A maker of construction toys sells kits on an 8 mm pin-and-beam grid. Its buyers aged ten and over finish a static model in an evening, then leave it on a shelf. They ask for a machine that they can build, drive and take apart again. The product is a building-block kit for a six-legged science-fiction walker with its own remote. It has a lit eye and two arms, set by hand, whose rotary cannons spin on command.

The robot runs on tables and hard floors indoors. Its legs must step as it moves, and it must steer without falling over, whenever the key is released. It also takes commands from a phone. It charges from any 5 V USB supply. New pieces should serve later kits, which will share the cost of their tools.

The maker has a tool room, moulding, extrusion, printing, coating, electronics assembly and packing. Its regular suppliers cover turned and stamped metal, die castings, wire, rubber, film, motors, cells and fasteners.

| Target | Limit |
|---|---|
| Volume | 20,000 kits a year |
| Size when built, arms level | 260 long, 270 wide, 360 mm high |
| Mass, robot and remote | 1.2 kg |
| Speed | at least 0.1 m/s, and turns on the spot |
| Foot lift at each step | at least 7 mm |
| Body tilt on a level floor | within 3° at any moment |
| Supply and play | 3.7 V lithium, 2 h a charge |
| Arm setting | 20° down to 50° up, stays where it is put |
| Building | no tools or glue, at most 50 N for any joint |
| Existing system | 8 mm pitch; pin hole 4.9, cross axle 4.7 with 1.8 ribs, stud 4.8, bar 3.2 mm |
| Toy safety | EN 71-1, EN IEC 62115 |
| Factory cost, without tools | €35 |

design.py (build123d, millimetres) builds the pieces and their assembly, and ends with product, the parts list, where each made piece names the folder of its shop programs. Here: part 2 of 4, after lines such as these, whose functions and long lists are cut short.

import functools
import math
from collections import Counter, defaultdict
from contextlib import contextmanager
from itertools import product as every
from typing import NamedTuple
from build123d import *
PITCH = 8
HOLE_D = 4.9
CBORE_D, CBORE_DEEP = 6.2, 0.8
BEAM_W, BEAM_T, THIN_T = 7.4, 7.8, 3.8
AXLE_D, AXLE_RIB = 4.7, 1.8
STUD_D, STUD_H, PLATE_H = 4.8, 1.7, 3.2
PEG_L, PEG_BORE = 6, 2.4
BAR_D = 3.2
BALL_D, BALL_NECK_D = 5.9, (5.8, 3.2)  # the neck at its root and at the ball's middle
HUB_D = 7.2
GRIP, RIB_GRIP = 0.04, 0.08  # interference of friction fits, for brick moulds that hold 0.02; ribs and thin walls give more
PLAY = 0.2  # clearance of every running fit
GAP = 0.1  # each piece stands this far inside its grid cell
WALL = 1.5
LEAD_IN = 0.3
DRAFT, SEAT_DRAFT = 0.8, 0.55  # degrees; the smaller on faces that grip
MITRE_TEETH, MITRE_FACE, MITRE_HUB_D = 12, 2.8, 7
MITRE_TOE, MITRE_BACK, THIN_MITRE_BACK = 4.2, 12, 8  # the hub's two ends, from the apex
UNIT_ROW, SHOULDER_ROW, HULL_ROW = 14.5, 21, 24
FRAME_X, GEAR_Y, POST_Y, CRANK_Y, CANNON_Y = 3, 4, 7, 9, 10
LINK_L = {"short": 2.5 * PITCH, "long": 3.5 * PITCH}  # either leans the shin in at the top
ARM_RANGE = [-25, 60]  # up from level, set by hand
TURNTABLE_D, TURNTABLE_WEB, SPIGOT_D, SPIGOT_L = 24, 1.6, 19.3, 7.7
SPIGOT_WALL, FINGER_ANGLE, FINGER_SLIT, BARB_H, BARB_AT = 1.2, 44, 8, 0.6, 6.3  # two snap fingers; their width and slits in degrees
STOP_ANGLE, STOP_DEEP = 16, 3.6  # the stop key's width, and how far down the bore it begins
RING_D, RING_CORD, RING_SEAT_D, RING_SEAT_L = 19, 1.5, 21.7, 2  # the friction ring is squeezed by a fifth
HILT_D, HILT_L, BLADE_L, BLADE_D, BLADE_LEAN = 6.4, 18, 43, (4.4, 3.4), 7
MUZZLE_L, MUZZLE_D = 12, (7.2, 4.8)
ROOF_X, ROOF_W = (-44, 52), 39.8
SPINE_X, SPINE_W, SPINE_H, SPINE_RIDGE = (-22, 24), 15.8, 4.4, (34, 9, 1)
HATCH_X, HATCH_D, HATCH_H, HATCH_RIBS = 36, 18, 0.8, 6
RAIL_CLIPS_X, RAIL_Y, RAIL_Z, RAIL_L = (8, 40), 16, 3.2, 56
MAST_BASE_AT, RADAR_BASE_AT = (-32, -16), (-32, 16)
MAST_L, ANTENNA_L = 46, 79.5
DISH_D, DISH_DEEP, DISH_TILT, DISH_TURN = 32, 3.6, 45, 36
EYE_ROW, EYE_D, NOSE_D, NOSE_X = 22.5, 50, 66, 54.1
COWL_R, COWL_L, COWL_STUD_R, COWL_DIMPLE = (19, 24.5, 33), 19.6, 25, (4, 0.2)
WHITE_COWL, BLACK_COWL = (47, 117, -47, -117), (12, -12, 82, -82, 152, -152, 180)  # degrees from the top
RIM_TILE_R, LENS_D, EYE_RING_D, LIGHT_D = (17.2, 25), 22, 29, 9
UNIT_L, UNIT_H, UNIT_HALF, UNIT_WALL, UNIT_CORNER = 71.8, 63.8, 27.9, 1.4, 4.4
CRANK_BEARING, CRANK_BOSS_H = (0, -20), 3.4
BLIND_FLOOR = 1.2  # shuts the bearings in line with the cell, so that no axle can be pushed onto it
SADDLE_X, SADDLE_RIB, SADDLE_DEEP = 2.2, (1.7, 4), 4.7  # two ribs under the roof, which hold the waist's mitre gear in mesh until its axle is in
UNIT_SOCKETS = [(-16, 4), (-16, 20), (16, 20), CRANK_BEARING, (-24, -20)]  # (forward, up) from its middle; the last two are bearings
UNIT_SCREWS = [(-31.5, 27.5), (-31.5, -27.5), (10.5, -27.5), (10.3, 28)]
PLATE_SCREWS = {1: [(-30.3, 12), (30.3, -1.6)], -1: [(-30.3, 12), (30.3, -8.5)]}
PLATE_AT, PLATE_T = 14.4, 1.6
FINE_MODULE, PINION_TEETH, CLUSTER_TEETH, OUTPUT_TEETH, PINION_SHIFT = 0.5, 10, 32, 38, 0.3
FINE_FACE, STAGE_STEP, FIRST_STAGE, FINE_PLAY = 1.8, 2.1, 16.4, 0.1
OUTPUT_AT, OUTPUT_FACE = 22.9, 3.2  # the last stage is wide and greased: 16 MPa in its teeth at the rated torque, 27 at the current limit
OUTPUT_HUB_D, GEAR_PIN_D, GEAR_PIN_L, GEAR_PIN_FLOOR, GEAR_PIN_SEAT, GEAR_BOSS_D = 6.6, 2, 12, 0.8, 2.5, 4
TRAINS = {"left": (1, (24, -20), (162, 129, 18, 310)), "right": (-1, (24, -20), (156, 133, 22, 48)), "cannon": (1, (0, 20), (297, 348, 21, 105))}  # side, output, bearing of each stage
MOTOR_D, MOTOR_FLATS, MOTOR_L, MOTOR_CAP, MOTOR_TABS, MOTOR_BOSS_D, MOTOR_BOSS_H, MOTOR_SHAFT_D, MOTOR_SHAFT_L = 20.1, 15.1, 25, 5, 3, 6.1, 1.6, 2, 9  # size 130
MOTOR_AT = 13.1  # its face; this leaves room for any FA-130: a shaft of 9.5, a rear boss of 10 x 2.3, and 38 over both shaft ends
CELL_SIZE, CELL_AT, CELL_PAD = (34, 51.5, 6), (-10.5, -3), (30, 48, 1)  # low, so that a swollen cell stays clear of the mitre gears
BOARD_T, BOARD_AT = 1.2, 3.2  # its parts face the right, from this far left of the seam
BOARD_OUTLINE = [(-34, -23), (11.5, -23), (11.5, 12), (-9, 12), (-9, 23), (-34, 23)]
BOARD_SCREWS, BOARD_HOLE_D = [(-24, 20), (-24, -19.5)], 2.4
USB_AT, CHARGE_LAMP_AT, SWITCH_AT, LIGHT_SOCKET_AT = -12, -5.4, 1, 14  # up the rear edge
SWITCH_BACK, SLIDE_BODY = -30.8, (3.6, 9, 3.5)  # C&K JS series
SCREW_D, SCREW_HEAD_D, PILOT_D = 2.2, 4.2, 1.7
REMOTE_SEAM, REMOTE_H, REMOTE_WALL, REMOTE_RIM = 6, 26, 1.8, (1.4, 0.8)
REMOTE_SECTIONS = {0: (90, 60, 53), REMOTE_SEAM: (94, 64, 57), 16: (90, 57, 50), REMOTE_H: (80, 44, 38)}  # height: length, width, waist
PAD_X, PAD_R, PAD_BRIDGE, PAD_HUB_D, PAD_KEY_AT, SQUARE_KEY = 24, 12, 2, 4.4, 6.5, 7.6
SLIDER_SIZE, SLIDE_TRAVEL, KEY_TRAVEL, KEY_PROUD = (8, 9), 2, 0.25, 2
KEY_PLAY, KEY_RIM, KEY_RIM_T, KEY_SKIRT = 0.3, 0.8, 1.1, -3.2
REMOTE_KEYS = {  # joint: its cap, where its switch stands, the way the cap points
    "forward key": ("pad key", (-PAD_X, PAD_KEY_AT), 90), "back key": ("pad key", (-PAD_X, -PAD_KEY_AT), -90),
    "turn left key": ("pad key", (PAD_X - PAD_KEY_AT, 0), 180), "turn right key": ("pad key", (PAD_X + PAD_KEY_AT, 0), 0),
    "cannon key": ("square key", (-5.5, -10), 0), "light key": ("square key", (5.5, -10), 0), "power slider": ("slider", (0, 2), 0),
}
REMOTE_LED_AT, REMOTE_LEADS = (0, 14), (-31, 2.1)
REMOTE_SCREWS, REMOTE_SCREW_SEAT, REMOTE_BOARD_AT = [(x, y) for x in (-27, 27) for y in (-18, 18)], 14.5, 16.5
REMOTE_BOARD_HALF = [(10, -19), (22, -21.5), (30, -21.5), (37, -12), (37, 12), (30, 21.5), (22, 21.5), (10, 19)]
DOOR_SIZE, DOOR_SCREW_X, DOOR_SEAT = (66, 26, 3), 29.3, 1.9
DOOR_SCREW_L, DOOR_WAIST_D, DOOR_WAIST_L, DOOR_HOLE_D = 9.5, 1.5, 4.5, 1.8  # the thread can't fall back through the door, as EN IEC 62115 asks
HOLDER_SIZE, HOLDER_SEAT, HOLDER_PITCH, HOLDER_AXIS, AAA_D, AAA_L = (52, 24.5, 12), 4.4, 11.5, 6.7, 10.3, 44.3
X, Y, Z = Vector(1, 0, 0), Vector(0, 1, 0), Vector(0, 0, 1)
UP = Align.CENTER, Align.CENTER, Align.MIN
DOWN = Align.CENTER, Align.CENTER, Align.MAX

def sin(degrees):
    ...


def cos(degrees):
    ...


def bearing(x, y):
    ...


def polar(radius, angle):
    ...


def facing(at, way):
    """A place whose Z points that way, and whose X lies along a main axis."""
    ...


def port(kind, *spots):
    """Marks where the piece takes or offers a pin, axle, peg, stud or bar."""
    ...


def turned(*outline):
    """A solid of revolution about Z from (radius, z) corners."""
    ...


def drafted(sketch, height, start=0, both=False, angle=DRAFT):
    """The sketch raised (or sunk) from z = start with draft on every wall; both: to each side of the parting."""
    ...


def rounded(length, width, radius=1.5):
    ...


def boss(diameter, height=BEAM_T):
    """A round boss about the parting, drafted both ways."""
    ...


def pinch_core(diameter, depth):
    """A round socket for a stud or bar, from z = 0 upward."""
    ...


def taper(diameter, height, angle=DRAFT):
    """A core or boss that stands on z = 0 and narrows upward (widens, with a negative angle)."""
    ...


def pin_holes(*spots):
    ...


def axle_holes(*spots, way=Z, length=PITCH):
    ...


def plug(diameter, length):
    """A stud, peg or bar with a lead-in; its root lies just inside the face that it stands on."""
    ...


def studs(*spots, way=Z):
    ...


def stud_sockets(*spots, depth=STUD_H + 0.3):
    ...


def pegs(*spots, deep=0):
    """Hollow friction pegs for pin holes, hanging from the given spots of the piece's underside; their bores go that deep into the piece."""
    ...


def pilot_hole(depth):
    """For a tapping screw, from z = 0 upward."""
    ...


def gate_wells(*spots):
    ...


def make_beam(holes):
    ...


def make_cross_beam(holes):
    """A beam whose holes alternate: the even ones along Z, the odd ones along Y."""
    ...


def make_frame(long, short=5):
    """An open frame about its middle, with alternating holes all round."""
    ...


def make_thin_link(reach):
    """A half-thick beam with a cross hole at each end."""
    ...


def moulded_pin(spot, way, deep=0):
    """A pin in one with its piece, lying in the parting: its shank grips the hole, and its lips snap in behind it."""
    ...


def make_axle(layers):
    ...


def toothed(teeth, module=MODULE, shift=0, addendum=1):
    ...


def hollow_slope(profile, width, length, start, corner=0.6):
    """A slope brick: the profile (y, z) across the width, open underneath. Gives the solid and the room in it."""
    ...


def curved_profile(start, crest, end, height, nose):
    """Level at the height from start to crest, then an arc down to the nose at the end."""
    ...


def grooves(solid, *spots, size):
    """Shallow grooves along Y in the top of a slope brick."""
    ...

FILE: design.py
def make_tile(studs_long, grooves=0):
    """A smooth tile along Y from its first socket; with grooves, a grille."""
    with BuildPart() as tile:
        with BuildSketch(mode=Mode.PRIVATE) as outline:
            with Locations((0, (studs_long - 1) * PITCH / 2)):
                Rectangle(BEAM_T, studs_long * PITCH - PLAY)
        add(drafted(outline.sketch, PLATE_H + 0.6 * bool(grooves)))
        stud_sockets(*[(0, k * PITCH, 0) for k in range(studs_long)])
        if grooves:
            with Locations((0, 0, PLATE_H + 0.6)), GridLocations(3.1, 0, grooves, 1):
                Box(1.4, 4 * PITCH, 1.6, mode=Mode.SUBTRACT)
    return tile.part


def make_round_tile():
    with BuildPart() as tile:
        add(turned((0, 0), (BEAM_T / 2, 0), (BEAM_T / 2 - 0.04, PLATE_H - 0.6), (BEAM_T / 2 - 0.6, PLATE_H), (0, PLATE_H)))
        stud_sockets((0, 0, 0))
    return tile.part


def make_lever():
    """An ornament: a ball on a stem along Y, held off its beam by a pin along -X."""
    with BuildPart() as lever:
        with Locations(facing((PLATE_H, -4, 0), Y)):
            add(turned((0, 0), (BAR_D / 2 - 0.3, 0), (BAR_D / 2, PITCH - 1), (2.2, PITCH), (2.2, 10), (0, 10)))
        with Locations(facing((PLATE_H, PITCH, 0), Y)):
            Sphere(BALL_D / 2)
        with Locations(facing((0, 0, 0), X)):
            Cone(BALL_D / 2, 1, PLATE_H, align=UP)
        moulded_pin((0, 0, 0), -X)
    return lever.part


# ================================================================ arm pieces
BASE_EYES = [(x, y) for x in (-2 * PITCH, 2 * PITCH) for y in (0, -2 * PITCH)]
ROTOR_EYES = [(x, y) for x in (-1.5 * PITCH, 2.5 * PITCH) for y in (-PITCH, PITCH)]


def flange(eyes, ring_d):
    """A web below z = 0 that ties pin eyes to a ring about the origin."""
    with BuildPart() as web:
        with BuildSketch(Plane.XY.offset(-TURNTABLE_WEB)):
            with BuildLine(mode=Mode.PRIVATE) as edge:
                Polyline(*sorted(eyes, key=lambda eye: bearing(eye[0], eye[1] + 1)), close=True)
            make_face(edge.edges())
            offset(amount=BEAM_W / 2)
            Circle(ring_d / 2 - 0.3)
        extrude(amount=TURNTABLE_WEB)
        with Locations(*[Location((*eye, 0), (180, 0, 0)) for eye in eyes]):
            add(taper(PITCH, BEAM_T))
    return web.part


def sector(first, last, inner, outer, low, high):
    """A piece of a ring about Z between two angles; its bore opens downward by the draft."""
    with BuildPart() as piece:
        with BuildSketch(Plane.XZ):
            Polygon((inner + (high - low) * sin(DRAFT), low), (outer, low), (outer, high), (inner, high), align=None)
        revolve(axis=Axis.Z, revolution_arc=last - first)
    return Rot(0, 0, first) * piece.part


def make_turntable_base():
    """The eye in which an arm's spigot turns, with the seat of the friction ring, the stop key, and a step at the back for the barbs."""
    r, seat, ease = (SPIGOT_D + PLAY) / 2, RING_SEAT_D / 2, RING_SEAT_L / 2 * sin(DRAFT)
    step = BARB_AT - PLAY - GAP
    with BuildPart() as base:
        add(flange(BASE_EYES, TURNTABLE_D))
        add(taper(TURNTABLE_D, BEAM_T), rotation=(180, 0, 0))
        add(drafted(rounded(4 * PITCH, 6), -BEAM_T))
        add(turned((0, 0), (seat + PLAY, 0), (seat + ease, -PLAY), (seat - ease, -RING_SEAT_L), (r + 2 * ease, -RING_SEAT_L), (r, -STOP_DEEP),
                   (r + 0.03, -step), (r + BARB_H + GAP, -step), (r + BARB_H + GAP + 2 * ease, -BEAM_T), (0, -BEAM_T)), mode=Mode.SUBTRACT)
        add(sector(-90 - STOP_ANGLE / 2, -90 + STOP_ANGLE / 2, r - WALL, r + 1, -BEAM_T, -STOP_DEEP))
        pin_holes(*[(*eye, -BEAM_T / 2) for eye in BASE_EYES])
    return base.part


def make_friction_ring():
    with BuildPart() as ring:
        Torus((RING_D + RING_CORD) / 2, RING_CORD / 2)
    return ring.part


ROTOR_HUB_L = (CANNON_Y - 5.5) * PITCH - MITRE_BACK - PLAY


def make_turntable_rotor():
    """Two fingers of its spigot snap in behind the base and keep the arm on."""
    r, bore = SPIGOT_D / 2, SPIGOT_D / 2 - SPIGOT_WALL
    with BuildPart() as rotor:
        add(flange(ROTOR_EYES, TURNTABLE_D))
        add(turned((bore - 0.1, 0), (r, 0), (r, 3), (r - 0.06, SPIGOT_L - 0.8), (r - 0.06 - LEAD_IN, SPIGOT_L), (bore, SPIGOT_L)))
        first, last = 90 + ARM_RANGE[0] - STOP_ANGLE / 2, 90 + ARM_RANGE[1] + STOP_ANGLE / 2
        for window in ((first, last), (-last, -first)):  # one for the stop key of either side
            add(sector(*window, r - 2 * WALL, r + 1, STOP_DEEP, BEAM_T), mode=Mode.SUBTRACT)
        with BuildSketch(Plane.XZ, mode=Mode.PRIVATE) as hook:
            Polygon((bore + LEAD_IN, BARB_AT), (r + BARB_H, BARB_AT), (r + BARB_H, BARB_AT + PLAY), (r, SPIGOT_L), (bore + LEAD_IN, SPIGOT_L), align=None)
        barb = revolve(hook.sketch, Axis.Z, FINGER_ANGLE, mode=Mode.PRIVATE)
        for middle in (0, 180):
            add(Rot(0, 0, middle - FINGER_ANGLE / 2) * barb)
            for slit in (middle + FINGER_ANGLE / 2, middle - FINGER_ANGLE / 2 - FINGER_SLIT):
                add(sector(slit, slit + FINGER_SLIT, r - 2 * WALL, r + 1, 0, BEAM_T), mode=Mode.SUBTRACT)
        add(taper(PITCH, ROTOR_HUB_L), rotation=(180, 0, 0))
        Cylinder(HOLE_D / 2, ROTOR_HUB_L, align=DOWN, mode=Mode.SUBTRACT)
        with Locations((0, 0, PEG_L - ROTOR_HUB_L)):
            add(taper(HOLE_D, ROTOR_HUB_L - PEG_L, -SEAT_DRAFT), mode=Mode.SUBTRACT)
        pin_holes(*[(*eye, -BEAM_T / 2) for eye in ROTOR_EYES])
    return rotor.part


ARM_COVER_H = 3.6


def arm_cover_shape():
    return hollow_slope(curved_profile(19.9, 0, -19.9, ARM_COVER_H, 2), 23.8, 39.8, -19.9)


def make_arm_cover():
    solid, room = arm_cover_shape()
    spots = [(0, PITCH, 0), (0, -PITCH, 0)]
    with BuildPart() as cover:
        add(solid - room)
        for spot in spots:
            add(solid & (Pos(*spot) * taper(HUB_D - 1, PITCH, -DRAFT)))
        grooves(solid, *[(x, 0) for x in (-PITCH, -PITCH / 2, PITCH / 2, PITCH)], size=(1.2, 4 * PITCH))
        pegs(*spots, deep=ARM_COVER_H - 2)
    return cover.part


GUN_STAND, GUN_SPACING = 4.4, 9


def make_twin_gun():
    """An ornament on the shield: two barrels along -X on a bridge with two pegs along -Z."""
    barrel_outline = [(0, -3), (2.2, -3), (2.2, 3), (1.7, 3.5), (1.7, 6), (2.2, 6.5), (2.2, 15), (1.3, 16), (1.3, 18), (1.8, 18.5), (1.5, 27), (0, 27)]
    with BuildPart() as gun:
        with Locations(*[facing((0, side * GUN_SPACING / 2, GUN_STAND), -X) for side in (1, -1)]):
            add(turned(*barrel_outline))
        with Locations(facing((0, 0, GUN_STAND), Y)):
            Cylinder(BAR_D / 2, 2 * PITCH)
        with Locations((0, PITCH, 0), (0, -PITCH, 0)):
            add(turned((0, 0), (2.9, 0), (3, GUN_STAND), (2.2, GUN_STAND + WALL), (0, GUN_STAND + WALL)))
        pegs((0, PITCH, 0), (0, -PITCH, 0), deep=GUN_STAND)
    return gun.part


def bar_socket(spot, way, depth):
    with Locations(facing(spot, way)):
        add(pinch_core(BAR_D, depth), mode=Mode.SUBTRACT)


def make_hilt():
    """Plugs into the cannon gear along -X, and holds a blade."""
    r = HILT_D / 2
    with BuildPart() as hilt:
        add(turned((0, 0), (r, 0), (r, 2), (r - 0.5, 2.5), (r - 0.5, 4), (r, 4.5), (r, HILT_L - 4), (r - 0.4, HILT_L - 3.5), (r - 0.4, HILT_L - 2.5), (r, HILT_L - 2), (r, HILT_L), (0, HILT_L)), rotation=(0, 90, 0))
        moulded_pin((0, 0, 0), -X, deep=HILT_L - PITCH - WALL)
        bar_socket((HILT_L, 0, 0), -X, PITCH)
        port("bore", (HILT_L, 0, 0))
    return hilt.part


def make_blade():
    """A clear rod that leans toward -Y, the cannon's axis."""
    root, tip = BLADE_D
    with BuildPart() as blade:
        add(plug(BAR_D, PEG_L), rotation=(0, -90, 0))
        add(turned((0, 0), (root / 2 + 0.3, 0), (root / 2 + 0.3, 2.5), (0, 2.5)), rotation=(0, 90, 0))
        with Locations(Plane((1, 0, 0), x_dir=Z, z_dir=(cos(BLADE_LEAN), -sin(BLADE_LEAN), 0)).location):
            add(turned((0, 0), (root / 2, 0), (tip / 2, BLADE_L - 2), (tip / 2 - 0.7, BLADE_L - 1), (0, BLADE_L - 1)))
        port("bar", (0, 0, 0))
    return blade.part


def make_muzzle():
    root, tip = MUZZLE_D
    with BuildPart() as muzzle:
        add(turned((0, GAP), (root / 2, GAP), (root / 2, 2), (tip / 2, MUZZLE_L), (0, MUZZLE_L)), rotation=(0, 90, 0))
        axle_holes((2, 0, 0), way=X, length=PITCH / 2 + PLAY)
        bar_socket((MUZZLE_L, 0, 0), -X, PEG_L + PLAY)
        port("bore", (MUZZLE_L, 0, 0))
    return muzzle.part


def make_jewel():
    """A short bar along -X with a round head: the cannon's tip and the radar's feed."""
    with BuildPart() as jewel:
        add(plug(BAR_D, PLATE_H), rotation=(0, -90, 0))
        add(turned((0, 0), (2.2, 0), (2.2, 2.6), (1.6, 3.4), (0, 3.4)), rotation=(0, 90, 0))
        port("bar", (0, 0, 0))
    return jewel.part


# ================================================================ roof
SPINE_PEGS = [(0, 0), (2 * PITCH, 0)]
ROOF_HOLES = [*SPINE_PEGS, MAST_BASE_AT, RADAR_BASE_AT, *[(x, side * RAIL_Y) for x in RAIL_CLIPS_X for side in (1, -1)], (-4 * PITCH, 0)]
ROOF_PEGS = [(x * PITCH, side * 2 * PITCH) for x in (-2, 4) for side in (1, -1)]


def roof_shape():
    (back, front) = ROOF_X
    solid, room = hollow_slope(curved_profile(back, front - 6, front, BEAM_T, 5), ROOF_W, front - back, back)
    return Rot(0, 0, -90) * solid, Rot(0, 0, -90) * room


def make_roof():
    solid, room = roof_shape()
    with BuildPart() as roof:
        add(solid - room)
        for spots, diameter in ((ROOF_HOLES, CBORE_D + 2), (ROOF_PEGS, HUB_D - 0.9)):
            for spot in spots:
                add(solid & (Pos(*spot) * taper(diameter, BEAM_T - 0.5, -DRAFT)))
        with Locations(*[(x, 0, BEAM_T) for x in (-3 * PITCH, 3.25 * PITCH)]):
            Box(0.6, ROOF_W, 0.6, mode=Mode.SUBTRACT)
        with BuildSketch(Plane.XY.offset(BEAM_T)):  # the hatch's wheel
            with Locations((HATCH_X, 0)):
                Circle(HATCH_D / 2)
                Circle(HATCH_D / 2 - WALL, mode=Mode.SUBTRACT)
                Circle(STUD_D / 2)
                with PolarLocations(HATCH_D / 4, HATCH_RIBS):
                    Rectangle(HATCH_D / 2 - WALL, 1.2)
        extrude(amount=HATCH_H)
        pin_holes(*[(*spot, BEAM_T / 2) for spot in ROOF_HOLES])
        pegs(*[(*spot, 0) for spot in ROOF_PEGS], deep=BEAM_T - WALL)
    return roof.part


def spine_shape():
    back, front = SPINE_X
    solid, room = hollow_slope(curved_profile(back, front - 10, front, SPINE_H, 1.6), SPINE_W, front - back, back)
    return Rot(0, 0, -90) * solid, Rot(0, 0, -90) * room


def make_spine():
    solid, room = spine_shape()
    with BuildPart() as spine:
        add(solid - room)
        with Locations(*SPINE_PEGS):
            add(taper(HUB_D - 0.4, SPINE_H - 0.9, -DRAFT))
        length, width, height = SPINE_RIDGE
        add(drafted(Pos(SPINE_X[0] + WALL + length / 2, 0) * rounded(length, width), height, start=SPINE_H, angle=20))
        pegs(*[(*spot, 0) for spot in SPINE_PEGS], deep=SPINE_H - 1.8)
    return spine.part


def make_rail_clip():
    """Holds a bar along Z; its pin points along -Y."""
    with BuildPart() as clip:
        with BuildSketch(mode=Mode.PRIVATE) as side:
            with Locations((0, RAIL_Z)):
                Circle(2.9)
            with Locations((0, 1.4)):
                Rectangle(6.8, 2.8)
        add(drafted(side.sketch, 3, both=True))
        bar_socket((0, RAIL_Z, -PITCH / 2), Z, PITCH)
        moulded_pin((0, 0, 0), -Y)
        port("bore", (0, RAIL_Z, 0))
    return clip.part


def make_rail():
    with BuildPart() as rail:
        add(plug(BAR_D, RAIL_L - 3), rotation=(0, -90, 0))
        add(turned((0, 0), (2.2, 0), (2.2, 2.4), (1.6, 3), (0, 3)), rotation=(0, 90, 0))
        port("bar", *[(x - RAIL_CLIPS_X[1] - PLATE_H, 0, 0) for x in RAIL_CLIPS_X])
    return rail.part


MAST_BASE_H, MAST_SPOTS = 4.4, (-4, -12)


def make_mast_base():
    with BuildPart() as base:
        with BuildSketch(mode=Mode.PRIVATE) as outline:
            SlotCenterPoint((0, -6), (0, 0), BEAM_T)
        add(drafted(outline.sketch, MAST_BASE_H))
        pegs((0, 0, 0))
        for y in MAST_SPOTS:
            bar_socket((0, y, MAST_BASE_H), -Z, PLATE_H)
            port("bore", (0, y, MAST_BASE_H))
    return base.part


def make_mast():
    with BuildPart() as mast:
        add(plug(BAR_D, PLATE_H - PLAY), rotation=(0, -90, 0))
        add(turned((0, 0), (2.3, 0), (2.3, 6), (BAR_D / 2, 7), (BAR_D / 2, MAST_L - LEAD_IN), (BAR_D / 2 - LEAD_IN, MAST_L), (0, MAST_L)), rotation=(0, 90, 0))
        port("bar", (0, 0, 0))
    return mast.part


COLLAR_H = 3.4


def make_antenna_collar():
    with BuildPart() as collar:
        add(turned((BAR_D / 2 + GAP, 0), (3.6, 0), (3.55, COLLAR_H), (BAR_D / 2 + 0.15, COLLAR_H)))
    return collar.part


def make_antenna():
    """A whip with a ball at its tip; its shank passes through the collar."""
    with BuildPart() as antenna:
        add(plug(BAR_D, COLLAR_H + PLATE_H - PLAY), rotation=(0, -90, 0))
        add(turned((0, 0), (2.8, 0), (2.8, 2), (1.8, 3.5), (1.6, 13), (0.9, 14), (0.6, ANTENNA_L - 1.5), (0, ANTENNA_L - 1.5)), rotation=(0, 90, 0))
        with Locations(facing((ANTENNA_L - 1.1, 0, 0), X)):
            Sphere(1.1)
        port("bar", (-COLLAR_H, 0, 0))
    return antenna.part


RADAR_BASE_H, STALK_RISE, STALK_L = 9.6, 2, 5.5


def radar_base_shape():
    with BuildSketch() as profile:
        Rectangle(4 * PITCH, 2 * RADAR_BASE_H)
    return hollow_slope(profile.sketch, BEAM_T, 2 * PITCH - PLAY, GAP - PITCH, corner=3)


def make_radar_base():
    solid, room = radar_base_shape()
    with BuildPart() as base:
        add(solid - room)
        add(taper(HUB_D - 1, RADAR_BASE_H - 0.5, -DRAFT))
        pegs((0, 0, 0), deep=RADAR_BASE_H - 5.5)
        bar_socket((0, 0, RADAR_BASE_H), -Z, 4.2)
        port("bore", (0, 0, RADAR_BASE_H))
    return base.part


def make_radar_stalk():
    """A bar with a knuckle: down along -Y into the base, and up at the dish's tilt."""
    way, knuckle = Vector(cos(DISH_TILT), sin(DISH_TILT), 0), Vector(0, STALK_RISE, 0)
    with BuildPart() as stalk:
        with Locations(facing(knuckle, -Y)):
            add(plug(BAR_D, STALK_RISE + 4))
        with Locations(knuckle):
            add(boss(2 * STALK_RISE - GAP, 4))
        with Locations(Plane(knuckle, x_dir=Z, z_dir=way).location):
            add(plug(BAR_D, STALK_L + PLATE_H))
        port("bar", (0, 0, 0), knuckle + way * STALK_L)
    return stalk.part


DISH_HUB = 6.6


def make_dish():
    r = DISH_D / 2
    with BuildPart() as dish:
        with BuildSketch(Plane.XZ):
            with BuildLine():
                TangentArc((2.6, 0), (r, DISH_DEEP), tangent=(1, 0))
                Polyline((r, DISH_DEEP), (r - 0.05, DISH_DEEP + 2.2), (r - 1.2, DISH_DEEP + 2.2), (r - 1.3, DISH_DEEP + 0.7))
                TangentArc((2.7, 1.3), (r - 1.3, DISH_DEEP + 0.7), tangent=(1, 0))
                Polyline((2.7, 1.3), (2.55, DISH_HUB), (0, DISH_HUB), (0, 0), (2.6, 0))
            make_face()
        revolve(axis=Axis.Z)
        bar_socket((0, 0, 0), Z, DISH_HUB)
        port("bore", (0, 0, 0), (0, 0, DISH_HUB))
    return dish.part


# ================================================================ nose, eye and chest (Z points forward, Y up)
NOSE_STAND, CHEEK_L, CHEEK_R, CHEEK_STUD = 2.1, 9.9, 25.5, (16, 13)
NOSE_PEGS = [(side * PITCH, (row - EYE_ROW) * PITCH) for side in (1, -1) for row in (HULL_ROW - 1, HULL_ROW + 1)]


def make_nose_plate():
    with BuildPart() as nose:
        add(turned((LIGHT_D / 2, 0), (NOSE_D / 2, 0), (NOSE_D / 2 - 0.05, 2), (7, 2), (6.3, PLATE_H), (LIGHT_D / 2, PLATE_H)))
        for angle in WHITE_COWL + BLACK_COWL:
            spot = polar(COWL_STUD_R, 90 + angle)
            with Locations((*spot, 2)):
                add(taper(HUB_D, PLATE_H - 2))
            studs((*spot, PLATE_H))
            with Locations(spot):
                add(taper(BAR_D, PLATE_H), mode=Mode.SUBTRACT)
        with Locations(*[(*spot, -NOSE_STAND) for spot in NOSE_PEGS]):
            add(taper(HUB_D - 0.4, NOSE_STAND, -DRAFT))
        pegs(*[(*spot, -NOSE_STAND) for spot in NOSE_PEGS], deep=NOSE_STAND)
        port("seat", (0, 0, PLATE_H))
    return nose.part


def cowl_shape(studs_wide):
    inner, crest, outer = (r - COWL_STUD_R for r in COWL_R)
    with BuildSketch() as profile:
        Polygon((inner - 3, -5), (outer + 3, -5), (outer + 3, 3), (outer, 7), (crest, COWL_L), (inner - 3, COWL_L), align=None)
    return hollow_slope(profile.sketch, studs_wide * PITCH - PLAY, outer - inner, inner)


def make_cowl_slope(studs_wide):
    """A steep slope brick; Y points away from the eye's axis. The narrow one has two grooves down its slope, the wide one two dimples in its top."""
    solid, room = cowl_shape(studs_wide)
    with BuildPart() as slope:
        add(solid - room)
        add(solid & taper(HUB_D - 0.2, COWL_L - 0.6, -SEAT_DRAFT))
        stud_sockets((0, 0, 0))
        add(room & taper(STUD_D - 0.1, COWL_L), mode=Mode.SUBTRACT)
        if studs_wide == 1:
            grooves(solid, (-1.5, PITCH / 2), (1.5, PITCH / 2), size=(1.2, PITCH - 1))
        else:
            with Locations((0, (COWL_R[0] + COWL_R[1]) / 2 - COWL_STUD_R, COWL_L)), GridLocations(PITCH, 0, 2, 1):
                Cylinder(COWL_DIMPLE[0] / 2, 2 * COWL_DIMPLE[1], mode=Mode.SUBTRACT)
    return slope.part


def cheek_shape(inset=0):
    with BuildPart() as solid:
        r = CHEEK_R - inset
        with Locations((0, PITCH / 2, 0)):
            add(turned((0, 0), (r, 0), (r - 0.1, CHEEK_L - inset - 2.5), (r - 2.5, CHEEK_L - inset), (0, CHEEK_L - inset)))
        with BuildSketch(mode=Mode.PRIVATE) as side:
            with Locations((PITCH + GAP - 3 * bool(inset), 0)):
                Rectangle(4 * PITCH, 10 * PITCH, align=(Align.MIN, Align.CENTER))
        add(drafted(side.sketch, CHEEK_L), mode=Mode.INTERSECT)
    return solid.part


def make_cheek(hand):
    """Closes the front of the hull's side; open toward the hull's middle."""
    spots = [(1.5 * PITCH, y, PITCH) for y in (-PITCH, PITCH)]
    with BuildPart() as cheek:
        shell = cheek_shape() - cheek_shape(CHEEK_L - PITCH)
        add(shell if hand > 0 else shell.mirror(Plane.XZ))
        pegs(*spots)
        studs((CHEEK_STUD[0], hand * CHEEK_STUD[1], CHEEK_L))
    return cheek.part


LIGHT_SEAT = 9


def make_light_holder():
    """A clear tube from the nose plate to the eye, with the LED in it."""
    r, length = (LIGHT_D + GRIP) / 2, COWL_L + GAP
    outline = [(3.1, -PLATE_H), (r - LEAD_IN, -PLATE_H), (r, LEAD_IN - PLATE_H), (r, 0), (r + 1, 0), (r + 1, 1.2), (r, 1.2), (r - 0.1, length - 1.2), (r + 1, length - 1.2), (r + 1, length),
               (r, length), (r, length + PLATE_H - LEAD_IN), (r - LEAD_IN, length + PLATE_H), (2.7, length + PLATE_H), (2.5 - GRIP / 2, LIGHT_SEAT + 3), (2.5 - GRIP / 2, LIGHT_SEAT), (2.95, LIGHT_SEAT)]
    with BuildPart() as holder:
        add(turned(*outline), rotation=(0, 90, 0))
        port("spigot", (0, 0, 0), (length, 0, 0))
        port("seat", (LIGHT_SEAT - 1, 0, 0))
    return holder.part


EYE_DISC_T, EYE_BOSS_H = 1.8, 7


def make_eye_disc():
    r, inner = EYE_D / 2, RIM_TILE_R[0] - PLAY
    with BuildPart() as disc:
        add(turned((inner - 1.8, 0), (r, 0), (r - 0.05, EYE_DISC_T), (inner, EYE_DISC_T), (inner - 2, EYE_BOSS_H), (0, EYE_BOSS_H), (0, EYE_BOSS_H - 1.8), (LIGHT_D / 2 - 0.1, EYE_BOSS_H - 1.8), (LIGHT_D / 2, PLATE_H), (LIGHT_D / 2, 0),
                   (LIGHT_D / 2 + 1.4, 0), (LIGHT_D / 2 + 1.5, EYE_BOSS_H - 1.8), (inner - 3.4, EYE_BOSS_H - 1.8)))
        studs(*[(*polar(sum(RIM_TILE_R) / 2, 22.5 + 45 * k), EYE_DISC_T) for k in range(8)], (0, 0, EYE_BOSS_H))
        port("seat", (0, 0, 0))
    return disc.part


def make_rim_tile():
    """A quarter of the eye's rim."""
    inner, outer = RIM_TILE_R
    with BuildPart() as tile:
        add(turned((inner, 0), (outer, 0), (outer - 0.05, PLATE_H - 0.8), (outer - 0.8, PLATE_H), (inner + 0.05, PLATE_H)))
        with BuildSketch(mode=Mode.PRIVATE) as quarter:
            with Locations((GAP, GAP)):
                Rectangle(EYE_D, EYE_D, align=Align.MIN)
        add(drafted(quarter.sketch, PLATE_H), mode=Mode.INTERSECT)
        stud_sockets(*[(*polar((inner + outer) / 2, angle), 0) for angle in (22.5, 67.5)])
    return tile.part


def make_lens():
    with BuildPart() as lens:
        with BuildSketch(Plane.XZ):
            with BuildLine():
                Polyline((0, 3.6), (0, 0), (LENS_D / 2, 0), (LENS_D / 2, 2))
                TangentArc((0, 3.6), (LENS_D / 2, 2), tangent=(1, 0))
            make_face()
        revolve(axis=Axis.Z)
        stud_sockets((0, 0, 0))
        port("spigot", (0, 0, 1))
    return lens.part


def make_eye_ring():
    r = (LENS_D - GRIP) / 2
    with BuildPart() as ring:
        add(turned((r + LEAD_IN, 0), (EYE_RING_D / 2, 0), (EYE_RING_D / 2, 1.2), (EYE_RING_D / 2 - 0.8, 2), (r, 2), (r, LEAD_IN)))
        port("seat", (0, 0, 1))
    return ring.part


CHEST_OUTLINE = [(-14, -13.5), (14, -13.5), (21, 6), (21, 10.6), (-21, 10.6), (-21, 6)]
CHEST_TILES, CHEST_BAR, CHEST_H = [(-PITCH, -5), (0, -5), (PITCH, -5), (-2 * PITCH, 3)], [(-PITCH, 6.5), (0, 6.5), (PITCH, 6.5)], 4.8
CHEST_PEGS = [(side * 2 * PITCH, PITCH) for side in (1, -1)] + [(0, -PITCH)]


def chest_shape(inset=0):
    with BuildSketch() as outline:
        Polygon(*CHEST_OUTLINE, align=None)
        if inset:
            offset(amount=-inset, kind=Kind.INTERSECTION)
    return drafted(outline.sketch, CHEST_H - inset)


def make_chest_plate():
    with BuildPart() as chest:
        add(chest_shape() - chest_shape(WALL))
        for spot in CHEST_PEGS:
            add(chest_shape() & (Pos(*spot) * taper(HUB_D - 1, CHEST_H - 1, -DRAFT)))
        pegs(*[(*spot, 0) for spot in CHEST_PEGS], deep=CHEST_H - WALL)
        studs(*[(*spot, CHEST_H) for spot in CHEST_TILES + CHEST_BAR])
    return chest.part


def ornament_tube(outline, peg_at, bore_from):
    """A turned ornament along Y with a boss for a pin along -X; it is cored from the far end."""
    with BuildPart() as tube:
        with Locations(facing((PITCH / 2, 0, 0), Y)):
            add(turned(*outline))
        with Locations(facing((0, peg_at, 0), X)):
            Cylinder(HOLE_D / 2 + 0.4, PITCH / 2, align=UP)
        with Locations(facing((PITCH / 2, outline[-1][1], 0), -Y)):
            add(taper(4.2, outline[-1][1] - bore_from), mode=Mode.SUBTRACT)
    return tube.part


CANISTER_L, RIBBED_L, RIBS = 34, 21, 5


def make_canister():
    r = BEAM_T / 2
    outline = [(0, 0), (r - 0.8, 0), (r, 1), (r, 24), (r - 0.7, 24.5), (r - 0.7, 26), (r, 26.5), (r, 29), (r - 0.7, 29.5), (r - 0.7, 32), (r + 1, 32), (r + 1, CANISTER_L), (0, CANISTER_L)]
    with BuildPart() as canister:
        add(ornament_tube(outline, 2.5 * PITCH, 10))
        with Locations(facing((PITCH / 2, 0, 0), Y)):
            add(taper(4.2, 8.5), mode=Mode.SUBTRACT)
        moulded_pin((0, 2.5 * PITCH, 0), -X)
    return canister.part


def make_ribbed_tube():
    r, step = BEAM_T / 2, RIBBED_L / RIBS
    ribs = [corner for k in range(RIBS) for corner in ((r - 0.9, k * step), (r, k * step + 1), (r, (k + 1) * step - 1))]
    with BuildPart() as tube:
        add(ornament_tube([(0, 0), *ribs, (r - 0.9, RIBBED_L), (0, RIBBED_L)], 3.5 * step, WALL))
        moulded_pin((0, 3.5 * step, 0), -X)
        studs((PITCH / 2, 0, 0), way=-Y)
    return tube.part


# ================================================================ power unit (Z points out of its side; a spot is (forward, up))
def on_side(side, *spots):
    """The spots as they lie on the piece of that side."""
    return [(x, -side * up) for x, up in spots]


def train_spots(train):
    """Axes of a gear train: output, three clusters, motor."""
    side, output, bearings = TRAINS[train]
    spots = [Vector(output)]
    for teeth, angle in zip((OUTPUT_TEETH, *[CLUSTER_TEETH] * 3), bearings):
        spots.append(spots[-1] + Vector(polar((teeth + PINION_TEETH) * FINE_MODULE / 2, angle)))
    return [(spot.X, spot.Y) for spot in spots]


def trains_of(side):
    return [train_spots(train) for train in TRAINS if TRAINS[train][0] == side]


CLUSTER_LEVELS = [FIRST_STAGE + k * STAGE_STEP for k in (2, 1, 0)]
CLUSTER_TOPS, END_PLAY = [OUTPUT_AT + OUTPUT_FACE, *[level + FINE_FACE + STAGE_STEP for level in CLUSTER_LEVELS[1:]]], 0.15
UNIT_FLOOR, PLATE_TOP = UNIT_HALF - UNIT_WALL, PLATE_AT + PLATE_T
UNIT_RATIO = (CLUSTER_TEETH / PINION_TEETH) ** 3 * OUTPUT_TEETH / PINION_TEETH
SCREW_SEAT, SCREW_SPIGOT = 2.5, 1
WELL_FLOOR = {1: 11, -1: SCREW_SEAT}


def screw_wells(side):
    """The screws go in from the right; on the left, wells only thin the two corner posts."""
    return [spot for spot in on_side(side, *UNIT_SCREWS) if side < 0 or spot[0] < 0]


def unit_shape(inset=0):
    with BuildSketch() as outline:
        RectangleRounded(UNIT_L - 2 * inset, UNIT_H - 2 * inset, UNIT_CORNER - inset)
    return drafted(outline.sketch, UNIT_HALF - inset)


def hanging(diameter, down_to):
    """A boss from the shell's floor down to that level."""
    return Pos(0, 0, down_to) * taper(diameter, UNIT_FLOOR + GAP - down_to, -DRAFT * 0.75)

def make_unit_shell(side):
    """The left one has a cap over the cannon drive's axle, the right one the saddle of the waist's mitre gear."""
    with BuildPart() as shell:
        add(unit_shape() - unit_shape(UNIT_WALL))
        if side > 0:
            with Locations((*on_side(side, TRAINS["cannon"][1])[0], UNIT_HALF)):
                add(taper(OUTPUT_HUB_D + PLAY + 2 * UNIT_WALL, GAP + BLIND_FLOOR))
        else:
            for spot in on_side(side, *[(x, UNIT_H / 2 - SADDLE_DEEP + SADDLE_RIB[1] / 2) for x in (-SADDLE_X, SADDLE_X)]):
                add(drafted(Pos(spot) * rounded(*SADDLE_RIB, 0.3), -UNIT_FLOOR - GAP, start=UNIT_FLOOR + GAP, angle=SEAT_DRAFT))
        with Locations(*on_side(side, *UNIT_SOCKETS)):
            add(hanging(8.2, UNIT_HALF - BEAM_T))
        for output, *clusters, motor in trains_of(side):
            with Locations(*on_side(side, output)):
                Cylinder((OUTPUT_HUB_D + PLAY) / 2, UNIT_HALF + GAP, align=UP, mode=Mode.SUBTRACT)
            for spot, top in zip(on_side(side, *clusters), CLUSTER_TOPS):
                with Locations(spot):
                    add(hanging(GEAR_BOSS_D - 0.06, top + END_PLAY))
                    Cylinder(GEAR_PIN_D / 2 + 0.03, PLATE_AT + GEAR_PIN_FLOOR + GEAR_PIN_L + GAP, align=UP, mode=Mode.SUBTRACT)
        with Locations(*on_side(side, *PLATE_SCREWS[side])):
            add(hanging(4.4, PLATE_TOP))
            with Locations((0, 0, PLATE_TOP)):
                pilot_hole(6)
        for spot in on_side(side, *UNIT_SCREWS):
            if spot in screw_wells(side):
                add(unit_shape() & (Pos(*spot) * hanging(6.8, 0)))
                add(Pos(*spot, WELL_FLOOR[side]) * taper(SCREW_HEAD_D + PLAY, UNIT_HALF, -SEAT_DRAFT), mode=Mode.SUBTRACT)
            else:
                add(Pos(*spot) * hanging(2 * SCREW_D, 0))
                add(unit_shape() & drafted(Pos(spot[0], math.copysign(UNIT_H / 2 - 2, spot[1])) * rounded(1.6, 3, 0.3), -UNIT_FLOOR - GAP, start=UNIT_FLOOR + GAP, angle=SEAT_DRAFT))
            with Locations((*spot, -SCREW_SPIGOT * (side > 0))):
                if side > 0:
                    Cylinder(SCREW_D, SCREW_SPIGOT, align=UP)
                    pilot_hole(10)
                else:
                    Cylinder(SCREW_D + GAP, SCREW_SPIGOT, align=UP, mode=Mode.SUBTRACT)
                    Cylinder((SCREW_D + PLAY) / 2, UNIT_HALF, align=UP, mode=Mode.SUBTRACT)
        pin_holes(*[(*spot, UNIT_HALF - BEAM_T / 2) for spot in on_side(side, *UNIT_SOCKETS)])
        with Locations(facing((0, -side * UNIT_H / 2, 0), Y)):
            Cylinder((MITRE_HUB_D + PLAY) / 2, 2 * SADDLE_DEEP, mode=Mode.SUBTRACT)
        for up, wide, high in ((USB_AT, 8.4, 3.6), (CHARGE_LAMP_AT, 1.6, 3.6), (SWITCH_AT, 8, 3.6), (LIGHT_SOCKET_AT, 6.6, 5.2)):  # rear openings: USB Micro-B, charging lamp, switch, JST PH
            with Locations((-UNIT_L / 2, -side * up, side * (BOARD_AT + GAP - high / 2))):
                Box(2 * UNIT_WALL + 1, wide, high, mode=Mode.SUBTRACT)
    return shell.part


def motor_outline(grow=0):
    with BuildSketch() as outline:
        Circle((MOTOR_D + grow) / 2)
        Rectangle(2 * MOTOR_D, MOTOR_FLATS + grow, mode=Mode.INTERSECT)
    return outline.sketch


CRADLE_H, MOTOR_SEAT_D, MOTOR_TAB_X, TAB_ROOM, MOTOR_PAD_AT = 7.5, 9.4, 6.6, 3, 7


def make_gear_plate(side):
    """Carries the gear pins and the middle crank's inner bearing outside, and the motors inside; the left one has the board's posts and backs the cannon drive's mitre gear."""
    with BuildPart() as plate:
        with BuildSketch(Plane.XY.offset(PLATE_AT)):
            RectangleRounded(UNIT_L - 2 * UNIT_WALL - 0.8, UNIT_H - 2 * UNIT_WALL - 0.8, 2.6)
            for x, y in on_side(side, *UNIT_SCREWS):
                with Locations((x - 2 * (x < 0), y + math.copysign(2, y))):
                    post = 7.8 if (x, y) in screw_wells(side) else 5.4
                    RectangleRounded(post + 4 * (x < 0), post + 4, 2.6, mode=Mode.SUBTRACT)
            if side < 0:
                with Locations(*on_side(side, (0, UNIT_H / 2))):
                    RectangleRounded(2 * (SADDLE_X + PLAY) + SADDLE_RIB[0], 2 * (SADDLE_DEEP + PLAY), 0.6, mode=Mode.SUBTRACT)
        extrude(amount=PLATE_T)
        with Locations((*on_side(side, CRANK_BEARING)[0], PLATE_TOP)):
            add(taper(BEAM_T, CRANK_BOSS_H))
            with Locations((0, 0, BLIND_FLOOR - PLATE_T)):
                add(taper(HOLE_D, PITCH, -SEAT_DRAFT), mode=Mode.SUBTRACT)
        if side > 0:
            with Locations((*on_side(side, TRAINS["cannon"][1])[0], MITRE_BACK + GAP)):
                add(taper(BEAM_T, PLATE_AT - MITRE_BACK - GAP, -DRAFT))
        for output, *clusters, motor in trains_of(side):
            with Locations(*on_side(side, motor)):
                add(drafted(motor_outline(2.4), -CRADLE_H, start=PLATE_AT) - drafted(motor_outline(-RIB_GRIP - 0.02), -CRADLE_H, start=PLATE_AT, angle=-DRAFT * 0.75))
                with Locations((0, 0, MOTOR_AT)):
                    add(taper(MOTOR_SEAT_D, PLATE_AT - MOTOR_AT, -DRAFT))
                Cylinder((MOTOR_BOSS_D + PLAY) / 2, 2 * UNIT_HALF, mode=Mode.SUBTRACT)
            with Locations(*on_side(side, output)):
                Cylinder(HOLE_D / 2 + GAP, 2 * UNIT_HALF, mode=Mode.SUBTRACT)
                with Locations((0, 0, PLATE_AT + 0.8)):
                    Cylinder((OUTPUT_HUB_D + PLAY) / 2, PLATE_T, align=UP, mode=Mode.SUBTRACT)
            for spot, level in zip(on_side(side, *clusters), CLUSTER_LEVELS):
                with Locations((*spot, PLATE_TOP)):
                    add(taper(GEAR_BOSS_D, level - END_PLAY - PLATE_TOP))
                with Locations((*spot, PLATE_AT + GEAR_PIN_FLOOR)):
                    Cylinder((GEAR_PIN_D - GRIP / 2) / 2, GEAR_PIN_L, align=UP, mode=Mode.SUBTRACT)
                    add(Pos(0, 0, GEAR_PIN_SEAT) * taper(GEAR_PIN_D + GRIP, GEAR_PIN_L, -SEAT_DRAFT), mode=Mode.SUBTRACT)
        for *_, (x, up) in trains_of(-side):  # behind each motor of the other side: room for its tabs and shaft end, and a pad on its cap's rim
            motor, pad = on_side(side, (x, up), (x, up + MOTOR_PAD_AT))
            with BuildSketch(Plane.XY.offset(PLATE_AT)):
                with Locations(motor), GridLocations(2 * MOTOR_TAB_X, 0, 2, 1):
                    RectangleRounded(TAB_ROOM / 2, TAB_ROOM, LEAD_IN)
            extrude(amount=MOTOR_L + MOTOR_TABS + GAP - MOTOR_AT - PLATE_AT, mode=Mode.SUBTRACT)
            with Locations(motor):
                Cylinder(MOTOR_SHAFT_D / 2 + LEAD_IN, 2 * UNIT_HALF, mode=Mode.SUBTRACT)
            add(drafted(Pos(pad) * rounded(2, 3.4, 0.4), MOTOR_L + GAP - MOTOR_AT - PLATE_AT, start=PLATE_AT))
        with Locations(*on_side(side, *PLATE_SCREWS[side])):
            Cylinder((SCREW_D + PLAY) / 2, 2 * UNIT_HALF, mode=Mode.SUBTRACT)
        if side > 0:
            with Locations(*[(*spot, BOARD_AT + BOARD_T) for spot in on_side(side, *BOARD_SCREWS)]):
                add(taper(4.4, PLATE_AT - BOARD_AT - BOARD_T, -DRAFT))
                pilot_hole(7)
    return plate.part


def fine_teeth(teeth):
    small = teeth == PINION_TEETH
    return toothed(teeth, FINE_MODULE, PINION_SHIFT if small else -PINION_SHIFT, 0.8 if small else 1)


def make_pinion():
    with BuildPart() as pinion:
        extrude(fine_teeth(PINION_TEETH), STAGE_STEP)
        Cylinder((MOTOR_SHAFT_D - GRIP) / 2, 2 * PITCH, mode=Mode.SUBTRACT)
    return pinion.part


CLUSTER_GATES = [polar(4, angle) for angle in (0, 120, 240)]


def make_cluster_gear(length):
    with BuildPart() as gear:
        extrude(fine_teeth(CLUSTER_TEETH), FINE_FACE)
        extrude(Pos(0, 0, FINE_FACE) * fine_teeth(PINION_TEETH), length - FINE_FACE)
        Cylinder((GEAR_PIN_D + FINE_PLAY) / 2, 2 * PITCH, mode=Mode.SUBTRACT)
        gate_wells(*CLUSTER_GATES)
    return gear.part


def make_output_gear():
    """Its hub runs in plate and shell, and is the unit's cross-axle socket."""
    r, inner, outer, collar = OUTPUT_HUB_D / 2, PLATE_AT + 0.9 - OUTPUT_AT, UNIT_HALF - GAP - OUTPUT_AT, UNIT_FLOOR - END_PLAY - OUTPUT_AT
    socket = 3 * PITCH - OUTPUT_AT
    with BuildPart() as gear:
        extrude(fine_teeth(OUTPUT_TEETH), OUTPUT_FACE)
        add(turned((0, inner), (r - 0.1, inner), (r, 0), (r + 1, 0), (r + 1, collar), (r, collar), (r, outer), (0, outer)))
        with Locations((0, 0, inner)):
            add(taper(AXLE_D + 0.15, socket - PITCH / 2 - inner), mode=Mode.SUBTRACT)
        axle_holes((0, 0, socket))
    return gear.part


def board_blank(outline, holes):
    with BuildPart() as board:
        with BuildSketch():
            Polygon(*outline, align=None)
            fillet(vertices(), 1)
            with Locations(*holes):
                Circle(BOARD_HOLE_D / 2, mode=Mode.SUBTRACT)
        extrude(amount=BOARD_T)
    return board.part


def make_main_board():
    return board_blank(BOARD_OUTLINE, BOARD_SCREWS)


# ================================================================ bought parts
def make_motor():
    with BuildPart() as motor:
        extrude(motor_outline(), MOTOR_CAP - MOTOR_L)
        fillet(motor.faces().sort_by(Axis.Z)[-1].edges(), 0.9)
        extrude(Pos(0, 0, MOTOR_CAP - MOTOR_L) * motor_outline(-1), -MOTOR_CAP)
        Cylinder(MOTOR_BOSS_D / 2, MOTOR_BOSS_H, align=UP)
        Cylinder(MOTOR_SHAFT_D / 2 + 0.02, 2 * MOTOR_BOSS_H + 2, mode=Mode.SUBTRACT)
        with Locations((0, 0, -MOTOR_L)):
            Cylinder(MOTOR_BOSS_D / 2, MOTOR_TABS / 2, align=DOWN)
            with GridLocations(2 * MOTOR_TAB_X, 0, 2, 1):
                Box(0.4, 2, MOTOR_TABS, align=DOWN)
    return motor.part


def make_motor_shaft():
    r = MOTOR_SHAFT_D / 2
    return turned((0, -2.5), (r, -2.5), (r, MOTOR_SHAFT_L - PLAY), (r - PLAY, MOTOR_SHAFT_L), (0, MOTOR_SHAFT_L))


def make_gear_pin():
    r = GEAR_PIN_D / 2
    return turned((0, 0), (r - PLAY, 0), (r, PLAY), (r, GEAR_PIN_L - PLAY), (r - PLAY, GEAR_PIN_L), (0, GEAR_PIN_L))


def make_screw(length, waist=0):
    """A captive one is turned down under its head for the length of the waist."""
    r, head = SCREW_D / 2, SCREW_HEAD_D / 2
    neck = [(r, -waist), (DOOR_WAIST_D / 2, -waist), (DOOR_WAIST_D / 2, 0)] if waist else [(r, 0)]
    with BuildPart() as screw:
        add(turned((0, -length), (0.2, -length), (r, 1.8 - length), *neck, (head, 0), (head, 1.1), (1.4, 1.8), (0, 1.8)))
        with Locations((0, 0, 1.8)):
            Box(2.2, 0.5, 1.8, mode=Mode.SUBTRACT)
            Box(0.5, 2.2, 1.8, mode=Mode.SUBTRACT)
    return screw.part


def make_cell_pad():
    with BuildPart() as pad:
        Box(*CELL_PAD, align=UP)
    return pad.part


def make_cell():
    with BuildPart() as cell:
        Box(*CELL_SIZE, align=UP)
        fillet(cell.edges().filter_by(Axis.Y), 1.8)
    return cell.part


def make_led():
    with BuildPart() as led:
        Cylinder(2.9, 1, align=UP)
        Cylinder(2.5, 6.1, align=UP)
        with Locations((0, 0, 6.1)):
            Sphere(2.5)
        Box(3, 0.5, 4, align=DOWN)
        port("spigot", (0, 0, 0))
    return led.part


SOCKET_SIZE, PLUG_SIZE, SOCKET_FLOOR, POLE_PITCH = (4.5, 5.9, 6), (3.1, 4.6, 6.6), 1.4, 2  # JST PH, two poles


def make_socket(poles=2):
    wider = (poles - 2) * POLE_PITCH
    with BuildPart() as socket:
        Box(SOCKET_SIZE[0], SOCKET_SIZE[1] + wider, SOCKET_SIZE[2], align=UP)
        with Locations((0, 0, SOCKET_FLOOR)):
            Box(PLUG_SIZE[0] - GRIP, PLUG_SIZE[1] + wider - GRIP, PLUG_SIZE[2], align=UP, mode=Mode.SUBTRACT)
            with Locations((-2, 0, 0)):
                Box(2, 1.2, PLUG_SIZE[2], align=UP, mode=Mode.SUBTRACT)  # keyway
        port("seat", (0, 0, SOCKET_FLOOR))
    return socket.part


def make_plug(poles=2):
    with BuildPart() as piece:
        Box(PLUG_SIZE[0], PLUG_SIZE[1] + (poles - 2) * POLE_PITCH, PLUG_SIZE[2], align=UP)
        with Locations((-1.7, 0, 0)):
            Box(0.8, 1, PLUG_SIZE[2], align=UP)  # key
        port("spigot", (0, 0, 0))
    return piece.part


def make_usb_socket():
    """Micro-B; its mouth is at x = 0 and faces -X."""
    with BuildPart() as socket:
        Box(5.6, 7.5, 2.5, align=(Align.MIN, Align.CENTER, Align.MIN))
        with Locations((0, 0, 1.25)):
            Box(8.6, 6.9, 1.85, mode=Mode.SUBTRACT)
    return socket.part


# ================================================================ remote (the shells stand on its underside; the keys' origin is in its top face)
def remote_quarter(z, inset=0):
    a, b, c = (size / 2 - inset for size in REMOTE_SECTIONS[z])
    with BuildSketch() as quarter:
        with BuildLine():
            Spline((a, 0), (0.92 * a, 0.64 * b), (0.62 * a, b), (0, c), tangents=[(0, 1), (-1, 0)])
            Polyline((0, c), (0, 0), (a, 0))
        make_face()
    return quarter.sketch


def remote_shape(low, high, inset=0):
    """The waisted shell between two heights; with an inset, the room inside it."""
    with BuildPart() as solid:
        for z in REMOTE_SECTIONS:
            if low <= z <= high:
                with BuildSketch(Plane.XY.offset(z + (inset if z == 0 else -inset if z == REMOTE_H else 0))):
                    add(remote_quarter(z, inset))
        loft()
        mirror(about=Plane.YZ)
        mirror(about=Plane.XZ)
    return solid.part


def remote_rim():
    """The raised edge round the keys."""
    width, height = REMOTE_RIM
    with BuildPart() as rim:
        extrude(Pos(0, 0, REMOTE_H) * (remote_quarter(REMOTE_H, PLAY) - remote_quarter(REMOTE_H, PLAY + width)), height, dir=Z)
        mirror(about=Plane.YZ)
        mirror(about=Plane.XZ)
    return rim.part


def cap_outline(cap, grow=0):
    """A key seen from above, about its switch; grown, its opening in the cover."""
    if cap == "square key":
        return rounded(SQUARE_KEY + 2 * grow, SQUARE_KEY + 2 * grow, 1 + grow)
    if cap == "slider":
        travel = SLIDE_TRAVEL if grow else 0
        return Pos(0, travel / 2) * rounded(SLIDER_SIZE[0] + 2 * grow, SLIDER_SIZE[1] + 2 * grow + travel, 3 + grow)
    with BuildSketch() as outline:
        with Locations((-PAD_KEY_AT, 0)):
            Circle(PAD_R + grow)
            Circle(PAD_HUB_D / 2 - grow, mode=Mode.SUBTRACT)
        with Locations((PAD_BRIDGE / 2 - grow - PAD_KEY_AT, 0)):
            Rectangle(2 * PAD_R, 3 * PAD_R, align=(Align.MIN, Align.CENTER), mode=Mode.INTERSECT)
    return outline.sketch


def make_remote_cover():
    outside, board_top = remote_shape(REMOTE_SEAM, REMOTE_H), REMOTE_BOARD_AT + BOARD_T
    with BuildPart() as cover:
        add(outside - remote_shape(REMOTE_SEAM, REMOTE_H, REMOTE_WALL))
        add(remote_rim())
        with Locations(*[(*at, board_top) for at in REMOTE_SCREWS]):
            add(taper(4.6, REMOTE_H - REMOTE_WALL / 2 - board_top, -DRAFT))
            pilot_hole(REMOTE_H - 1.3 - board_top)
        for cap, at, toward in REMOTE_KEYS.values():
            extrude(Pos(*at, REMOTE_H) * Rot(0, 0, toward) * cap_outline(cap, KEY_PLAY), 2 * REMOTE_WALL, dir=-Z, mode=Mode.SUBTRACT)
        with Locations((*REMOTE_LED_AT, REMOTE_H)):
            Cylinder(0.75, 4 * REMOTE_WALL, mode=Mode.SUBTRACT)
    return cover.part


def make_remote_base():
    (length, width, _), (door_l, door_w, door_t) = HOLDER_SIZE, DOOR_SIZE
    with BuildPart() as base:
        add(remote_shape(0, REMOTE_SEAM) - remote_shape(0, REMOTE_SEAM, REMOTE_WALL))
        add(drafted(rounded(door_l + 3.6, door_w + 3.6, 3), HOLDER_SEAT))
        add(drafted(rounded(length + 3.2, width + 3.2, 2.6), 4, start=HOLDER_SEAT))
        with Locations((DOOR_SCREW_X, 0, door_t), (-DOOR_SCREW_X, 0, door_t)):
            add(taper(4.8, DOOR_SCREW_L))
            Cylinder((SCREW_D + PLAY) / 2, DOOR_SEAT + DOOR_WAIST_L - door_t, align=UP, mode=Mode.SUBTRACT)
            with Locations((0, 0, DOOR_SEAT + DOOR_WAIST_L - door_t)):
                pilot_hole(DOOR_SCREW_L - DOOR_WAIST_L + 2)
        with Locations(*REMOTE_SCREWS):
            add(taper(7.4, REMOTE_BOARD_AT))
            add(taper(SCREW_HEAD_D + 0.6, REMOTE_SCREW_SEAT), mode=Mode.SUBTRACT)
            Cylinder((SCREW_D + PLAY) / 2, REMOTE_H, align=UP, mode=Mode.SUBTRACT)
        add(drafted(rounded(length + PLAY, width + PLAY, 1), 5, start=HOLDER_SEAT, angle=-DRAFT), mode=Mode.SUBTRACT)
        add(drafted(rounded(door_l + 2 * PLAY, door_w + 2 * PLAY), door_t), mode=Mode.SUBTRACT)
        extrude(rounded(length - 3, width - 2, 0.5), HOLDER_SEAT, mode=Mode.SUBTRACT)
    return base.part


def make_battery_door():
    with BuildPart() as door:
        add(drafted(rounded(*DOOR_SIZE[:2]), DOOR_SIZE[2]))
        add(drafted(rounded(HOLDER_SIZE[0] - 2, DOOR_SIZE[1] - 2 * WALL), WALL - DOOR_SIZE[2], start=DOOR_SIZE[2]), mode=Mode.SUBTRACT)
        with Locations((0, 0, WALL)), GridLocations(HOLDER_SIZE[0] / 2, 0, 2, 1):
            Box(1.3, HOLDER_SIZE[1] - 4, HOLDER_SEAT - WALL, align=UP)  # ribs that keep the cells in
        with GridLocations(2 * DOOR_SCREW_X, 0, 2, 1):
            add(taper(SCREW_HEAD_D + 0.4, DOOR_SEAT), mode=Mode.SUBTRACT)
            Cylinder(DOOR_HOLE_D / 2, PITCH, mode=Mode.SUBTRACT)
    return door.part


SWITCH_H, KEY_STEM_D, KEY_STEM_H, SLIDE_STEM, SLIDE_STEM_H = 3.5, 3.5, 6, 1.5, 5.5
BOARD_DEEP = REMOTE_H - REMOTE_BOARD_AT - BOARD_T  # of the board's top under the remote's


def key_cap(cap, proud, hub_d):
    """A cap with a hub that reaches down toward its switch, and a rim that keeps it under the cover."""
    with BuildPart() as key:
        add(drafted(cap_outline(cap), proud - KEY_SKIRT, start=KEY_SKIRT))
        chamfer(key.faces().sort_by(Axis.Z)[-1].edges(), 0.4)
        add(drafted(cap_outline(cap, KEY_RIM), KEY_RIM_T, start=KEY_SKIRT))
        if cap == "pad key":
            add(drafted(cap_outline(cap, -1.2), proud - WALL - KEY_SKIRT, start=KEY_SKIRT), mode=Mode.SUBTRACT)
        with Locations((0, 0, SWITCH_H + 0.6 - BOARD_DEEP)):
            add(taper(hub_d, BOARD_DEEP - SWITCH_H + proud - WALL, -DRAFT))
    return key.part


def stem_socket():
    with Locations((0, 0, KEY_STEM_H - BOARD_DEEP)):
        Cylinder((KEY_STEM_D - GRIP) / 2, KEY_STEM_H, align=DOWN, mode=Mode.SUBTRACT)
        add(taper(PEG_BORE, BOARD_DEEP - KEY_STEM_H + KEY_PROUD - WALL), mode=Mode.SUBTRACT)


def make_pad_key():
    """Half of a round pad, with a sunk arrow."""
    with BuildPart() as key:
        add(key_cap("pad key", KEY_PROUD, 5.6))
        stem_socket()
        with BuildSketch(Plane.XY.offset(KEY_PROUD)):
            RegularPolygon(3, 3)
        extrude(amount=-0.3, mode=Mode.SUBTRACT)
    return key.part


def make_square_key():
    with BuildPart() as key:
        add(key_cap("square key", KEY_PROUD, 5.6))
        stem_socket()
    return key.part


def make_slider():
    with BuildPart() as slider:
        add(key_cap("slider", 0.8, 4))
        add(drafted(rounded(SLIDER_SIZE[0] - 1.4, 1.6, 0.6), 1.4, start=0.8))
        with Locations((0, 0, SLIDE_STEM_H - BOARD_DEEP)):
            Box(SLIDE_STEM - GRIP, SLIDE_STEM - GRIP, SLIDE_STEM_H, align=DOWN, mode=Mode.SUBTRACT)
    return slider.part


REMOTE_BOARD_OUTLINE = REMOTE_BOARD_HALF + [(-x, -y) for x, y in REMOTE_BOARD_HALF]


def make_remote_board():
    return board_blank(REMOTE_BOARD_OUTLINE, REMOTE_SCREWS)


def make_key_switch():
    with BuildPart() as switch:
        Box(6, 6, SWITCH_H, align=UP)
        with Locations((0, 0, 2 - KEY_TRAVEL)):
            Cylinder(KEY_STEM_D / 2 + 0.05, SWITCH_H, align=UP, mode=Mode.SUBTRACT)
    return switch.part


def make_key_stem():
    r = KEY_STEM_D / 2
    return turned((0, 2), (r, 2), (r, KEY_STEM_H - PLAY), (r - PLAY, KEY_STEM_H), (0, KEY_STEM_H))


def make_slide_switch():
    with BuildPart() as switch:
        with Locations((0, SLIDE_TRAVEL / 2, 0)):
            Box(*SLIDE_BODY, align=UP)
        with Locations((0, SLIDE_TRAVEL / 2, 2)):
            Box(SLIDE_STEM + GAP, SLIDE_STEM + SLIDE_TRAVEL, SWITCH_H, align=UP, mode=Mode.SUBTRACT)
    return switch.part


def make_slide_stem():
    with BuildPart() as stem:
        with Locations((0, 0, 2)):
            Box(SLIDE_STEM, SLIDE_STEM, SLIDE_STEM_H - 2, align=UP)
    return stem.part


def make_battery_holder():
    length, width, height = HOLDER_SIZE
    room = (length - 3 - AAA_L) / 2
    with BuildPart() as holder:
        extrude(rounded(length, width, 1), height)
        with Locations((0, 0, WALL)):
            Box(length - 3, width - 2.2, height, align=UP, mode=Mode.SUBTRACT)
        with Locations(*[facing((end * (length - 3) / 2, side * HOLDER_PITCH / 2, HOLDER_AXIS), X * -end) for end in (1, -1) for side in (1, -1)]):
            Cone(3.2, 1.7, room, align=UP)
    return holder.part


def make_aaa_cell():
    r = AAA_D / 2
    return turned((0, 0), (r - 0.4, 0), (r, 0.5), (r, AAA_L - 1.7), (r - 0.4, AAA_L - 1.2), (1.85, AAA_L - 1.2), (1.85, AAA_L), (0, AAA_L))


# ================================================================ the kit's moulds and bought parts
ABS, ACETAL, CLEAR = "ABS", "acetal (POM)", "PC"
HANDS = {"left": 1, "right": -1}
MOULDS = {  # shape: material, function, its arguments
    **{f"beam {n}": (ABS, make_beam, n) for n in (2, 3, 5, 7, 9, 11)},
    **{f"cross beam {n}": (ABS, make_cross_beam, n) for n in (3, 5, 7, 9, 13)},
    **{f"frame 5x{n}": (ABS, make_frame, n) for n in (7, 11)},
    **{f"{name} thin link": (ABS, make_thin_link, reach) for name, reach in LINK_L.items()},
    **{f"axle {n}": (ACETAL, make_axle, n) for n in (2, 3, 4, 5, 6, 7, 10)},
